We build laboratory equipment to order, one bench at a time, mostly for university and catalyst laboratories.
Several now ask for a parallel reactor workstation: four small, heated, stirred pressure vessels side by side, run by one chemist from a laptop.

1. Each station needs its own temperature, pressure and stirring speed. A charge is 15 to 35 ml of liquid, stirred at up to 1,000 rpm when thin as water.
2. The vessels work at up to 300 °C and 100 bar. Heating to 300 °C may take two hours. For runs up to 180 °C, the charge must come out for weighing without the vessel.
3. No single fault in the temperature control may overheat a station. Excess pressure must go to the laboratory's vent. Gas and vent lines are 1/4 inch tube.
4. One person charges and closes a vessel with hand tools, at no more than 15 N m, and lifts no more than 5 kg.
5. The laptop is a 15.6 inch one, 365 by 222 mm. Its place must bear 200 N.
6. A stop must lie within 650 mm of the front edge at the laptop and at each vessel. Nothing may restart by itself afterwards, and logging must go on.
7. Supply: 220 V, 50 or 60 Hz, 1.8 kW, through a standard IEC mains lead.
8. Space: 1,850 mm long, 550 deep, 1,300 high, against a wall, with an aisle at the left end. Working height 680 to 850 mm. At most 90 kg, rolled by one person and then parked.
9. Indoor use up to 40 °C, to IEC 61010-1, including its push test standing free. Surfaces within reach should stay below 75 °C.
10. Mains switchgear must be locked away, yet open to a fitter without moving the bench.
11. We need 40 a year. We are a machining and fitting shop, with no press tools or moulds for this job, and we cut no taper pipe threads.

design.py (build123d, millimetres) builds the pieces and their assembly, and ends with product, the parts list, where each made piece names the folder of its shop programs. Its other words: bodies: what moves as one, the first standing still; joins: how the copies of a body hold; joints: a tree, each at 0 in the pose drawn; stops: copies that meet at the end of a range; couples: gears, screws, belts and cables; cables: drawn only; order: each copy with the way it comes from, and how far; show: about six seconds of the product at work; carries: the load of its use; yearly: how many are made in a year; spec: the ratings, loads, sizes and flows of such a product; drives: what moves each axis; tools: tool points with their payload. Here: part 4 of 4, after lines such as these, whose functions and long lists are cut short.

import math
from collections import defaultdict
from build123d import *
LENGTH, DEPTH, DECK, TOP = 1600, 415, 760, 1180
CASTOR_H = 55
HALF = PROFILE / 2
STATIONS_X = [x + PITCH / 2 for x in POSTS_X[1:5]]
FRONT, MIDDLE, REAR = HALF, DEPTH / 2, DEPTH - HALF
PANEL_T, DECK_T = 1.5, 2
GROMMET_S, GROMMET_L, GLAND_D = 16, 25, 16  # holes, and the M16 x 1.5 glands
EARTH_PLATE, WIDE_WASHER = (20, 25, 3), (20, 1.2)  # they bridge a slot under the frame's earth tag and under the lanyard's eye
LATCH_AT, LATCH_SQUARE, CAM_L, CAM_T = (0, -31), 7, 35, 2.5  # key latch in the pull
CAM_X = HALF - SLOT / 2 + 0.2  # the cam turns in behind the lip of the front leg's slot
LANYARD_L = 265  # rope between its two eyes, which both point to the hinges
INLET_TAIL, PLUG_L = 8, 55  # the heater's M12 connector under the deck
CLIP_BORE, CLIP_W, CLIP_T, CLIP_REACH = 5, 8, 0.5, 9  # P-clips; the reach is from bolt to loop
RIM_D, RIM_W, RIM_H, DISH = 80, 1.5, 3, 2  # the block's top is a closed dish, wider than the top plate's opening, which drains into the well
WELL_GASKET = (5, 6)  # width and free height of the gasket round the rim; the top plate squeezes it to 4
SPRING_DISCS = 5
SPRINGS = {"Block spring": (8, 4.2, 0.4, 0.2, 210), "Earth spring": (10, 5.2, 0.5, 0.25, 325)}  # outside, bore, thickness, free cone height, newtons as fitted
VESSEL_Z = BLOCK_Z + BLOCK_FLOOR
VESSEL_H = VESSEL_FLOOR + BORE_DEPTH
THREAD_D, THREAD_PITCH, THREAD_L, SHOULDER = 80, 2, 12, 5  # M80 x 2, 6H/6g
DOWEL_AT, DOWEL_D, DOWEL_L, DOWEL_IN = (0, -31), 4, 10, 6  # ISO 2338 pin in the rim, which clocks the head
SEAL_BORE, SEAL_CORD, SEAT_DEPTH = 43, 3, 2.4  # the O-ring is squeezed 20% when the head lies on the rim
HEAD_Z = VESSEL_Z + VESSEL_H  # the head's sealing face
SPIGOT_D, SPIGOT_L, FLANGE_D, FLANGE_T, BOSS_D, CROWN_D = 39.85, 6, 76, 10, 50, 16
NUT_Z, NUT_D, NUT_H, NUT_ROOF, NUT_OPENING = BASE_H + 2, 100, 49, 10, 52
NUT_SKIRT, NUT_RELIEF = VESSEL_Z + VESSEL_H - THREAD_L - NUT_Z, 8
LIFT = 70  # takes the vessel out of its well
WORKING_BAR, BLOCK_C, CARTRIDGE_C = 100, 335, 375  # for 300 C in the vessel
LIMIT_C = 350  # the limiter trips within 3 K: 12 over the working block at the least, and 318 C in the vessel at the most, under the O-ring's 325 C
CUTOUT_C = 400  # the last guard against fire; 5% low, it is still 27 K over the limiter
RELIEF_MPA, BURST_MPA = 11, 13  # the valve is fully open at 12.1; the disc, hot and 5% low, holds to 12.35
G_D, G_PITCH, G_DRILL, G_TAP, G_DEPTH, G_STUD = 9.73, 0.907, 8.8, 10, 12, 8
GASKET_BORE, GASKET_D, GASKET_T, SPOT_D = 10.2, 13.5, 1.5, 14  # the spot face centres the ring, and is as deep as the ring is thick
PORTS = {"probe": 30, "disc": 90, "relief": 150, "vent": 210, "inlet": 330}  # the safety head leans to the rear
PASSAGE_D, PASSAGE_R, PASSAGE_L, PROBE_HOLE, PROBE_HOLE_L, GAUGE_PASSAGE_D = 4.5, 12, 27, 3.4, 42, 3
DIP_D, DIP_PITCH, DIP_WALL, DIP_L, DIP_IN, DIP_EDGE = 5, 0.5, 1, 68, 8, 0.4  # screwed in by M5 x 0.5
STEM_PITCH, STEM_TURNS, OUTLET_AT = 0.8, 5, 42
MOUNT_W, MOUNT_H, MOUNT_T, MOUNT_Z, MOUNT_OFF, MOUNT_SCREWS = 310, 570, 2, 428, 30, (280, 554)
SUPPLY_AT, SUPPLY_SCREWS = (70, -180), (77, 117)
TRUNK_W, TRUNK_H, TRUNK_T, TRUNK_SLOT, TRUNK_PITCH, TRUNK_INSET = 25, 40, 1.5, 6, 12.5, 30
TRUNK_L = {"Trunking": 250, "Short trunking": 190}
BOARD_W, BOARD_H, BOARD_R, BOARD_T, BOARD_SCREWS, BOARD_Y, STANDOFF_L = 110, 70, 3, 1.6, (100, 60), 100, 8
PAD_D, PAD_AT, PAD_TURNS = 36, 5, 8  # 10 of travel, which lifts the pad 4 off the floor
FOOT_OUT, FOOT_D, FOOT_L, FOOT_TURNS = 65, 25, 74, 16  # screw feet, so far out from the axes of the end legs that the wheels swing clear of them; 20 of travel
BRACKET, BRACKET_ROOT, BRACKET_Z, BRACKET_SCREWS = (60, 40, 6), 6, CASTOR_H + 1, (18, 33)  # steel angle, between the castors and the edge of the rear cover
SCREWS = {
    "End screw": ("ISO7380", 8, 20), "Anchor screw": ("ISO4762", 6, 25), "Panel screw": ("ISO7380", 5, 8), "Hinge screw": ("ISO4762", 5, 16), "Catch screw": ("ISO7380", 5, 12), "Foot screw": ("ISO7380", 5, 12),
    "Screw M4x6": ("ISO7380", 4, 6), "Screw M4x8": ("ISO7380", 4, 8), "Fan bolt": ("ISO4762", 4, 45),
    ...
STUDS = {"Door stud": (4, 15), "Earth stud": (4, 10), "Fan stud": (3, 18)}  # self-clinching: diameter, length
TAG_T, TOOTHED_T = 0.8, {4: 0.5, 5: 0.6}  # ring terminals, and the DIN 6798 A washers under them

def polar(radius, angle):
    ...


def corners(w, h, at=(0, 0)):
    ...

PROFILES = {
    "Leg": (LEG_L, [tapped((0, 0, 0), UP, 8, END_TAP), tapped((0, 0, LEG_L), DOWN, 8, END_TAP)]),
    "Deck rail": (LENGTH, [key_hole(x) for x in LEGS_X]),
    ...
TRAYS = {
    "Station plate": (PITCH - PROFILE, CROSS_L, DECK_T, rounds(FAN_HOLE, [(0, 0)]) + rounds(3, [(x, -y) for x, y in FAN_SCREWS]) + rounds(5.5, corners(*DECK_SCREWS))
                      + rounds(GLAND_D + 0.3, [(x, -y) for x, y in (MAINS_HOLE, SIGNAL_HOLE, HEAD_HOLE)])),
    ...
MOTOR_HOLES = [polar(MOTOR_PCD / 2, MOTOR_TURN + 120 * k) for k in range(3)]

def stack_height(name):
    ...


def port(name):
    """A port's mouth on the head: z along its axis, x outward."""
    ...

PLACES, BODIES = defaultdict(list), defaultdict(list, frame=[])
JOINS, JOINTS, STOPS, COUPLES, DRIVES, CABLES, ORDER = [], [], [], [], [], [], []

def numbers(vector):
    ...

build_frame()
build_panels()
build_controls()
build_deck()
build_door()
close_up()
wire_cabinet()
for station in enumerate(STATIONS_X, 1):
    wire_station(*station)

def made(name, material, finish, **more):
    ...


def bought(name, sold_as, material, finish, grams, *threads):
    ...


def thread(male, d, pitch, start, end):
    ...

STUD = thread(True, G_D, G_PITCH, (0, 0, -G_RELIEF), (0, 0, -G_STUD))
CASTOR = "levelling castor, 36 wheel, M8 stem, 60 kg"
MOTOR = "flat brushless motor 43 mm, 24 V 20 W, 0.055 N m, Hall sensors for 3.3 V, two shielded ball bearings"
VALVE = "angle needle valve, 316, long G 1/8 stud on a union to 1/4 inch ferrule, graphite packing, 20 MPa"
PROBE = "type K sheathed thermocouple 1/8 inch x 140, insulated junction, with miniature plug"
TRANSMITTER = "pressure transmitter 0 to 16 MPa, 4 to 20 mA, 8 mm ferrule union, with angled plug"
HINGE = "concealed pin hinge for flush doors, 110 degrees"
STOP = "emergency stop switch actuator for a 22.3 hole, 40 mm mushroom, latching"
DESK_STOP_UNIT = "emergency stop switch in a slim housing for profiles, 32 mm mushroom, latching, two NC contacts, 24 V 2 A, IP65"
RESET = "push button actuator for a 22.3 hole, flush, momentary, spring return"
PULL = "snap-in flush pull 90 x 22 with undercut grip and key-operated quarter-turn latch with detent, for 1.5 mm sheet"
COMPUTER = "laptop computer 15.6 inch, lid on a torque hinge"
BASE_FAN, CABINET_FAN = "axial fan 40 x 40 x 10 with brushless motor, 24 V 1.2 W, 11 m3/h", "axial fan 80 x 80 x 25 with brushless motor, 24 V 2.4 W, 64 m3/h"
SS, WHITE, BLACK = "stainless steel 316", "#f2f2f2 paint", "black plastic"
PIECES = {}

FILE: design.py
for entry in [
    *[made(name, "aluminium 6063-T6", "aluminium") for name in PROFILES],
    *[made(name, "aluminium 5052-H32", WHITE) for name in (*TRAYS, "Cabinet cover", "Bay cover", "Shell")],
    made("Door", "steel DC01", WHITE),
    made("Mounting plate", "galvanised steel DX51D", "zinc steel"),
    made("Floor plate", "aluminium 5052-H32", "#3a3a3c anodised aluminium"),
    made("Top plate", "aluminium 5052-H32", "#8a8b8d anodised aluminium"),
    made("Corner post", "aluminium 6061-T6", "aluminium"),
    made("Motor carrier", "aluminium 6061-T6", "aluminium"),
    made("Magnet bar", "mild steel S235", "zinc steel"),
    made("Foot bracket", "mild steel S235", "zinc steel", threads=[thread(False, 8, 1.25, (0, FOOT_OUT - HALF, 0), (0, FOOT_OUT - HALF, BRACKET[2]))]),
    made("Heat shield", "stainless steel 304", "stainless steel"),
    made("Bar guard", "stainless steel 304", "stainless steel"),
    made("Heating block", "aluminium 6061-T6", "aluminium"),
    made("Vessel", SS, "stainless steel", threads=[thread(True, THREAD_D, THREAD_PITCH, (0, 0, VESSEL_H), (0, 0, VESSEL_H - THREAD_L))]),
    made("Closure nut", "stainless steel 304", "polished stainless steel", threads=[thread(False, THREAD_D, THREAD_PITCH, (0, 0, NUT_SKIRT), (0, 0, NUT_H - NUT_ROOF - NUT_RELIEF))]),  # its threads are silver plated against galling
    made("Thrust ring", "stainless steel 420", "stainless steel"),
    made("Head", SS, "stainless steel", threads=[*[thread(False, G_D, G_PITCH, *[numbers((port(name) * Pos(0, 0, -z)).position) for z in (GASKET_T, G_TAP)]) for name in ("pressure", *PORTS)],
                                                 thread(False, DIP_D, DIP_PITCH, *[(*polar(PASSAGE_R, PORTS["inlet"]), z - SPIGOT_L) for z in (0, DIP_IN + 2)])]),
    made("Dip tube", SS, "stainless steel", threads=[thread(True, DIP_D, DIP_PITCH, (0, 0, DIP_L), (0, 0, DIP_L - DIP_IN))]),
    made("Cooling neck", SS, "stainless steel", threads=[STUD]),  # from cold-drawn bar, which yields at 380 MPa
    made("Liner", SS, "stainless steel"),
    made("Heat sink", "aluminium 6063-T6", "aluminium"),
    made("Cable duct", "PVC", "grey plastic"),
    made("Station board", "FR4", "green"),
    *[{name: {"bought": f"{standard} M{d}x{length}", "finish": "stainless steel"}} for name, (standard, d, length) in SCREWS.items()],
    *[{f"Nut M{d}": {"bought": f"ISO4032 M{d}"}} for d in (3, 4)],
    *[{f"Lock nut M{d}": {"bought": f"ISO10511 M{d}"}} for d in (3, 4)],
    *[{name: {"bought": f"STUD M{d}x{length}", "finish": "blackened steel" if name == "Door stud" else "zinc steel"}} for name, (d, length) in STUDS.items()],
    {"Dowel": {"bought": f"ISO2338 {DOWEL_D}x{DOWEL_L}", "finish": "stainless steel"}},
    bought("Weld stud", "weld stud M4 x 10, ISO 13918 PT, steel 4.8, copper plated", "mild steel S235", "copper plated steel", 1, thread(True, 4, 0.7, (0, 0, 2), (0, 0, 10))),
    *[bought(f"Lanyard eye M{d}", f"swaged eye M{d} of a wire rope lanyard, 1.5 x {LANYARD_L}, 1.2 kN", "stainless steel 304", "stainless steel", 1) for d in (4, 5)],
    bought("Gland", "cable gland M16 x 1.5 with multi-hole insert, nylon", "PA6", "light grey plastic", 5, thread(True, GLAND_D, 1.5, (0, 0, 0), (0, 0, -7))),
    bought("Gland nut", "locknut M16 x 1.5 for a cable gland, nylon", "PA6", "light grey plastic", 1.3, thread(False, GLAND_D, 1.5, (0, 0, 0), (0, 0, 5))),
    bought("Heater inlet", "M12 S-coded panel connector with pins, 2 poles and earth, 630 V 12 A, M16 x 1.5", "PA6 V0", BLACK, 8, thread(True, GLAND_D, 1.5, (0, 0, 0), (0, 0, -INLET_TAIL)), thread(True, 12, 1, (0, 0, 4), (0, 0, 13))),
    bought("Heater plug", "M12 S-coded cable plug with shrouded contacts, 2 poles and earth, 630 V 12 A, with cord grip", "PA6 V0", BLACK, 22, thread(False, 12, 1, (0, 0, 5), (0, 0, 13))),
    *[bought(name, f"slotted wiring trunking {TRUNK_W} x {TRUNK_H}, {length} long", "PVC", "grey plastic", round(0.15 * length)) for name, length in TRUNK_L.items()],
    *[bought(f"{name} lid", f"snap-on lid for wiring trunking {TRUNK_W} wide, {length} long", "PVC", "grey plastic", round(0.06 * length)) for name, length in TRUNK_L.items()],
    {"Board standoff": {"bought": f"STANDOFF M3x{STANDOFF_L}"}},
    bought("Slot nut", "serrated hammer nut for slot 8, M5, steel, spring-loaded to stay in an upright slot", "mild steel", "zinc steel", 3.9, thread(False, 5, 0.8, (0, 0, 1.6), (0, 0, -4.2))),
    bought("Anchor nut", "serrated hammer nut for slot 8, M6, steel", "mild steel", "zinc steel", 3.3, thread(False, 6, 1, (0, 0, 1.6), (0, 0, -4.2))),
    bought("Anchor boss", "universal slot connector 16 for slot 8 profile, M6", "zinc", "zinc steel", 11),
    bought("Plate standoff", "hexagon standoff M5 x 30, female-female, 8 across flats, brass", "brass", "nickel", 11, thread(False, 5, 0.8, (0, 0, 0), (0, 0, 10)), thread(False, 5, 0.8, (0, 0, MOUNT_OFF), (0, 0, MOUNT_OFF - 10))),
    bought("Deck grommet", "silicone grommet 16 x 12 for 2 mm sheet", "silicone", "light grey rubber", 1.5),
    bought("Plate grommet", "EPDM grommet 25 x 19 for 2 mm sheet", "rubber", "black rubber", 3),
    bought("Partition grommet", "EPDM grommet 25 x 19 for 1.5 mm sheet", "rubber", "black rubber", 3),
    bought("Castor stem", CASTOR, "mild steel", "zinc steel", 40, thread(True, 8, 1.25, (0, 0, CASTOR_H), (0, 0, CASTOR_H + 15))),
    bought("Castor body", CASTOR, "aluminium A380", WHITE, 140, thread(False, 8, 1.25, (0, PAD_AT, 18), (0, PAD_AT, 25))),
    bought("Castor wheel", CASTOR, "PA6", "#303032 plastic", 30),
    bought("Castor pad", CASTOR, "mild steel", "#28282a plastic", 45, thread(True, 8, 1.25, (0, 0, 8), (0, 0, 25))),
    bought("Screw foot", "levelling foot M8 x 60, steel base 25, 13 across flats", "mild steel", "zinc steel", 60, thread(True, 8, 1.25, (0, 0, 14), (0, 0, FOOT_L))),
    bought("Hinge door leaf", HINGE, "zinc", "zinc steel", 32),
    bought("Hinge frame leaf", HINGE, "zinc", "zinc steel", 19),
    bought("Door pull", PULL, "ABS", BLACK, 12),
    bought("Latch insert", PULL, "zinc", "black paint", 10, thread(False, 5, 0.8, (0, 0, CAM_X + CAM_T - 0.1), (0, 0, CAM_X - 7))),
    bought("Latch cam", f"straight cam {CAM_L} for a quarter-turn latch, square {LATCH_SQUARE}", "mild steel", "zinc steel", 10),
    bought("Door catch", "magnetic catch for slot 8 profile, 30 N", "PA6", BLACK, 25),
    bought("Motor stator", MOTOR, "aluminium", "aluminium", 50, *[thread(False, 3, 0.5, (*at, 0), (*at, -4.7)) for at in MOTOR_HOLES]),
    bought("Motor rotor", MOTOR, "mild steel", "blackened steel", 35),
    bought("Magnet", "samarium-cobalt disc magnet 16 x 6, 350 C", "samarium-cobalt", "nickel", 10),
    bought("Carrier spacer", "aluminium round spacer M4 x 18, plain, outside 8", "aluminium", "aluminium", 1.7),
    bought("Ceramic post", "steatite stand-off 10 x 17 with a collar of 13, bore 5", "ceramic", "white ceramic", 3.1),
    *[bought(name, f"stack of {SPRING_DISCS} disc springs in series, DIN 2093 A {d} x {bore} x {t}, {grade}, free {SPRING_DISCS * (t + cone):g}, {newtons} N at {stack_height(name):.2f}", material, "stainless steel", grams)
      for (name, (d, bore, t, cone, newtons)), grade, material, grams in zip(SPRINGS.items(), ("1.4310", "Inconel 718 for 550 C"), ("stainless spring steel 301", "nickel alloy"), (0.6, 1.2))],
    bought("Lead clip", f"P-clip {CLIP_BORE} mm, band {CLIP_W} wide with rolled edges, stainless, M4", "stainless steel 304", "stainless steel", 1),
    bought("Well gasket", "endless gasket of ceramic felt in a flexible mica skin, {} x {} x {}, 450 C".format(RIM_D, *WELL_GASKET), "ceramic felt", "dark grey paint", 5),
    bought("Cartridge heater", "cartridge heater with ceramic lead bush, 8 x 50, 220 V 100 W", "stainless steel 304", "stainless steel", 13),
    bought("Block sensor", "type K screw-in thermocouple M4, insulated junction, 400 C", "stainless steel 304", "stainless steel", 4, thread(True, 4, 0.7, (0, 0, 0), (0, 0, 6))),
    bought("Cut-out", f"screw-in thermal cut-out, thermal fuse {CUTOUT_C} C within 5% in a stem 4.9 x 29, M6, 250 V 10 A", "stainless steel 304", "stainless steel", 6, thread(True, 6, 1, (0, 0, 0), (0, 0, 6))),
    bought("Insulation", "vacuum-formed ceramic fibre sleeve 132 x 92 x 65, 1000 C", "ceramic fibre", "#e8e2d2 paint", 120),
    bought("Ceramic terminal", "ceramic terminal block, 4 ways, 250 V 16 A", "ceramic", "white ceramic", 24),
    *[bought(f"Earth tag M{d}", f"ring terminal M{d}, earth", "copper", "tin", 1) for d in TOOTHED_T],
    *[bought(f"Toothed washer M{d}", f"toothed lock washer M{d}, DIN 6798 A, A2", "stainless steel 304", "stainless steel", grams) for d, grams in zip(TOOTHED_T, (0.12, 0.24))],
    bought("Block earth tag", "angled nickel ring terminal M5, earth, 650 C", "nickel", "nickel", 1),
    bought("Earth plate", "serrated earthing plate for slot 8 profile, {} x {} x {}, M5".format(*EARTH_PLATE), "mild steel", "zinc steel", 11),
    bought("Wide washer", "large or penny washer M5, {} x {}, zinc steel".format(*WIDE_WASHER), "mild steel", "zinc steel", 2.75),
    bought("Base fan frame", BASE_FAN, "PBT-GF30", BLACK, 10),
    bought("Base fan rotor", BASE_FAN, "PBT-GF30", "dark grey plastic", 7),
    bought("Cabinet fan frame", CABINET_FAN, "PBT-GF30", BLACK, 50),
    bought("Cabinet fan rotor", CABINET_FAN, "PBT-GF30", "dark grey plastic", 35),
    bought("Fan filter", "filter guard for an 80 mm fan", "ABS", BLACK, 22),
    bought("Fan guard", "wire finger guard, 80 mm, holes 71.5", "mild steel", "chrome", 24),
    bought("O-ring", f"O-ring {SEAL_BORE} x {SEAL_CORD}, FFKM, 75 Shore A, 325 C", "rubber", "black rubber", 2),
    bought("Stir bar", "magnetic stir bar 25 x 8, samarium-cobalt in a welded 316L case, 350 C", SS, "stainless steel", 9),
    bought("Sealing ring", "flat sealing ring DIN 7603 10 x 13.5 x 1.5, annealed nickel, for G 1/8", "nickel", "nickel", 0.8),
    bought("Valve body", VALVE, SS, "stainless steel", 100, STUD, thread(False, 5, STEM_PITCH, (0, 0, 54), (0, 0, 82))),
    bought("Valve stem", VALVE, SS, "stainless steel", 18, thread(True, 5, STEM_PITCH, (0, 0, 50), (0, 0, 82))),
    bought("Valve knob", VALVE, "bakelite", BLACK, 15),
    bought("Probe fitting", "long bored-through connector 1/8 inch ferrule to G 1/8 stud, 316", SS, "stainless steel", 28, STUD),
    bought("Probe sheath", PROBE, SS, "stainless steel", 6),
    bought("Probe plug", PROBE, "PPS-GF40", "#e0b818 plastic", 4),
    bought("Burst disc holder", f"straight safety head, long G 1/8 stud, outlet with 1/4 inch ferrule, scored non-fragmenting Inconel burst disc {BURST_MPA} MPa at 300 C", SS, "stainless steel", 65, STUD),
    bought("Relief valve", f"spring relief valve set to {RELIEF_MPA} MPa, inlet with 8 mm ferrule union, outlet with 1/4 inch tube end, 316", SS, "stainless steel", 185),
    bought("Transmitter", TRANSMITTER, SS, "stainless steel", 90),
    bought("Transmitter plug", TRANSMITTER, "PA6-GF30", "#38383a plastic", 12),
    bought("DIN rail", "DIN rail TS 35 x 7.5, 250 long", "mild steel", "zinc steel", 85),
    bought("Breaker", "residual-current circuit breaker with overload and short-circuit trip, 2 poles, 10 A 30 mA, DIN rail clip", "PA6 V0", "light grey plastic", 200),
    bought("Contactor", "contactor, 4 poles, 25 A, coil 24 V DC, DIN rail clip", "PA6 V0", "light grey plastic", 300),
    bought("Fuse holder", "fuse holder with 3 A fast fuse, 250 V, DIN rail clip", "PA6 V0", "white plastic", 60),
    bought("Low voltage terminals", "terminal blocks, 11 ways, 24 V, one with a 2 A fuse, DIN rail clip", "PA6 V0", "blue plastic", 93),
    bought("Heater terminals", "terminal blocks, 13 ways, five of them earth, 250 V 24 A, DIN rail clip", "PA6 V0", "grey plastic", 120),
    bought("Controller", "PLC, 24 V 5 W, 4 PID loops, 4 inputs, 8 transistor outputs, two RS-485 ports, DIN rail clip", "PC-ABS V0", "dark grey plastic", 350),
    bought("Bus converter", "isolated USB to RS-485 converter, 5 V 0.5 W, DIN rail clip", "PC-ABS V0", "blue plastic", 70),
    bought("Limiter", f"safety temperature limit controller to EN 14597, four type K inputs, set to {LIMIT_C} C within 3 K, latching relay, 24 V 2 W, DIN rail clip", "PC-ABS V0", "light grey plastic", 160),
    bought("Solid state relay", "solid state relay 10 A, 24 to 380 V AC, control 3 to 32 V DC, finger-safe to IP20", "aluminium", "white plastic", 103),
    bought("Power supply", "switching power supply in a vented case with terminal cover, 220 V to 24 V 6.5 A, 150 W", "aluminium", "aluminium", 480, *[thread(False, 3, 0.5, (*at, 0), (*at, 4)) for at in corners(*SUPPLY_SCREWS)]),
    bought("Mains inlet", "plain IEC C14 inlet for two screws, 10 A 250 V, with insulating rear cover", "PA6 V0", BLACK, 15),
    bought("Stop button body", STOP, "PA6", "yellow plastic", 14, thread(True, 22, 1.5, (0, 0, -0.5), (0, 0, -14))),
    bought("Stop button head", STOP, "PA6", "red plastic", 14),
    bought("Stop button contacts", "fixing ring with two NC contact blocks for a 22 mm stop button, 24 V 6 A", "PA6", "grey plastic", 32, thread(False, 22, 1.5, (0, 0, -PANEL_T), (0, 0, -15))),
    bought("Desk stop housing", DESK_STOP_UNIT, "PA6", "yellow plastic", 50),
    bought("Desk stop head", DESK_STOP_UNIT, "PA6", "red plastic", 12),
    bought("Reset button body", RESET, "PA6", BLACK, 12, thread(True, 22, 1.5, (0, 0, -0.5), (0, 0, -14))),
    bought("Reset button head", RESET, "PA6", "blue plastic", 2.5),
    bought("Reset button contacts", "fixing ring with one NO contact block for a 22 mm push button, 24 V 6 A", "PA6", "grey plastic", 22, thread(False, 22, 1.5, (0, 0, -DECK_T), (0, 0, -15))),
    bought("Laptop base", COMPUTER, "PC-ABS", "#2c2e30 plastic", 1700),
    bought("Laptop lid", COMPUTER, "PC-ABS", "#48484a plastic", 400),
    bought("Laptop screen", COMPUTER, "glass", "#1c4a56 plastic", 350),
    bought("Laptop bar", COMPUTER, "aluminium", "aluminium", 18),
    bought("Laptop button", COMPUTER, "aluminium", "aluminium", 3),
]:
    PIECES.update(entry)


def each(name, value):
    return {f"{name} {k}": value for k in range(1, 5)}


def gas_flow(k, x):
    """In at the inlet valve, down the dip tube, and out at the vent valve."""
    inlet, vent = (numbers((Pos(x, MIDDLE, DECK + HEAD_Z) * port(name) * Pos(27, 0, OUTLET_AT)).position) for name in ("inlet", "vent"))
    both = lambda turn: {f"inlet {k}": turn, f"vent {k}": turn}
    return {"of": "nitrogen", "bar": WORKING_BAR, "in": inlet, "out": vent, "open": both(360 * STEM_TURNS), "shut": both(0), "bore": 1}


product = {
    "name": "Four-station parallel pressure reactor bench",
    "yearly": 40,
    "pieces": PIECES,
    "bodies": BODIES,
    "joins": JOINS,
    "joints": JOINTS,
    "stops": STOPS,
    "couples": COUPLES,
    "drives": DRIVES,
    "cables": CABLES,
    "order": ORDER,
    "show": [
        {"move": {**each("lift", LIFT), "latch": 90}, "seconds": 1},
        {"move": {**each("lift", 0), "door": 90}, "seconds": 1},
        {"move": {**each("inlet", 1080), "door": 0}, "seconds": 0.8},
        {"move": {**each("inlet", 0), "latch": 0, "reset": -4}, "seconds": 0.6},
        {"move": {"reset": 0}, "seconds": 0.2},
        {"move": {**each("stir", 3600), **each("fan", 7200), "cabinet fan": 3600}, "seconds": 1.5, "steady": True},
        {"move": each("vent", 1080), "seconds": 0.8},
        {"move": each("close", 1440), "seconds": 1.2},
    ],
    "tools": [{"on": f"Liner-{k}", "at": [x, MIDDLE, DECK + VESSEL_Z + VESSEL_H / 2], "payload_kg": 0.1} for k, x in enumerate(STATIONS_X, 1)],
    "carries": [{"on": ["Laptop plate-1"], "newtons": 200}],
    "spec": {
        "size": [LENGTH, None, TOP],
        "grams": 78000,
        "volts": 220,
        "watts": 1800,
        "hot": {f"{piece}-{k + 1}": degrees for piece, degrees in (("Heating block", BLOCK_C), ("Cartridge heater", CARTRIDGE_C)) for k in range(len(PLACES[piece]))},
        "loads": [{"in": f"Vessel-{k}", "bar": WORKING_BAR} for k in range(1, 5)],
        "flows": [gas_flow(*station) for station in enumerate(STATIONS_X, 1)],
    },
}
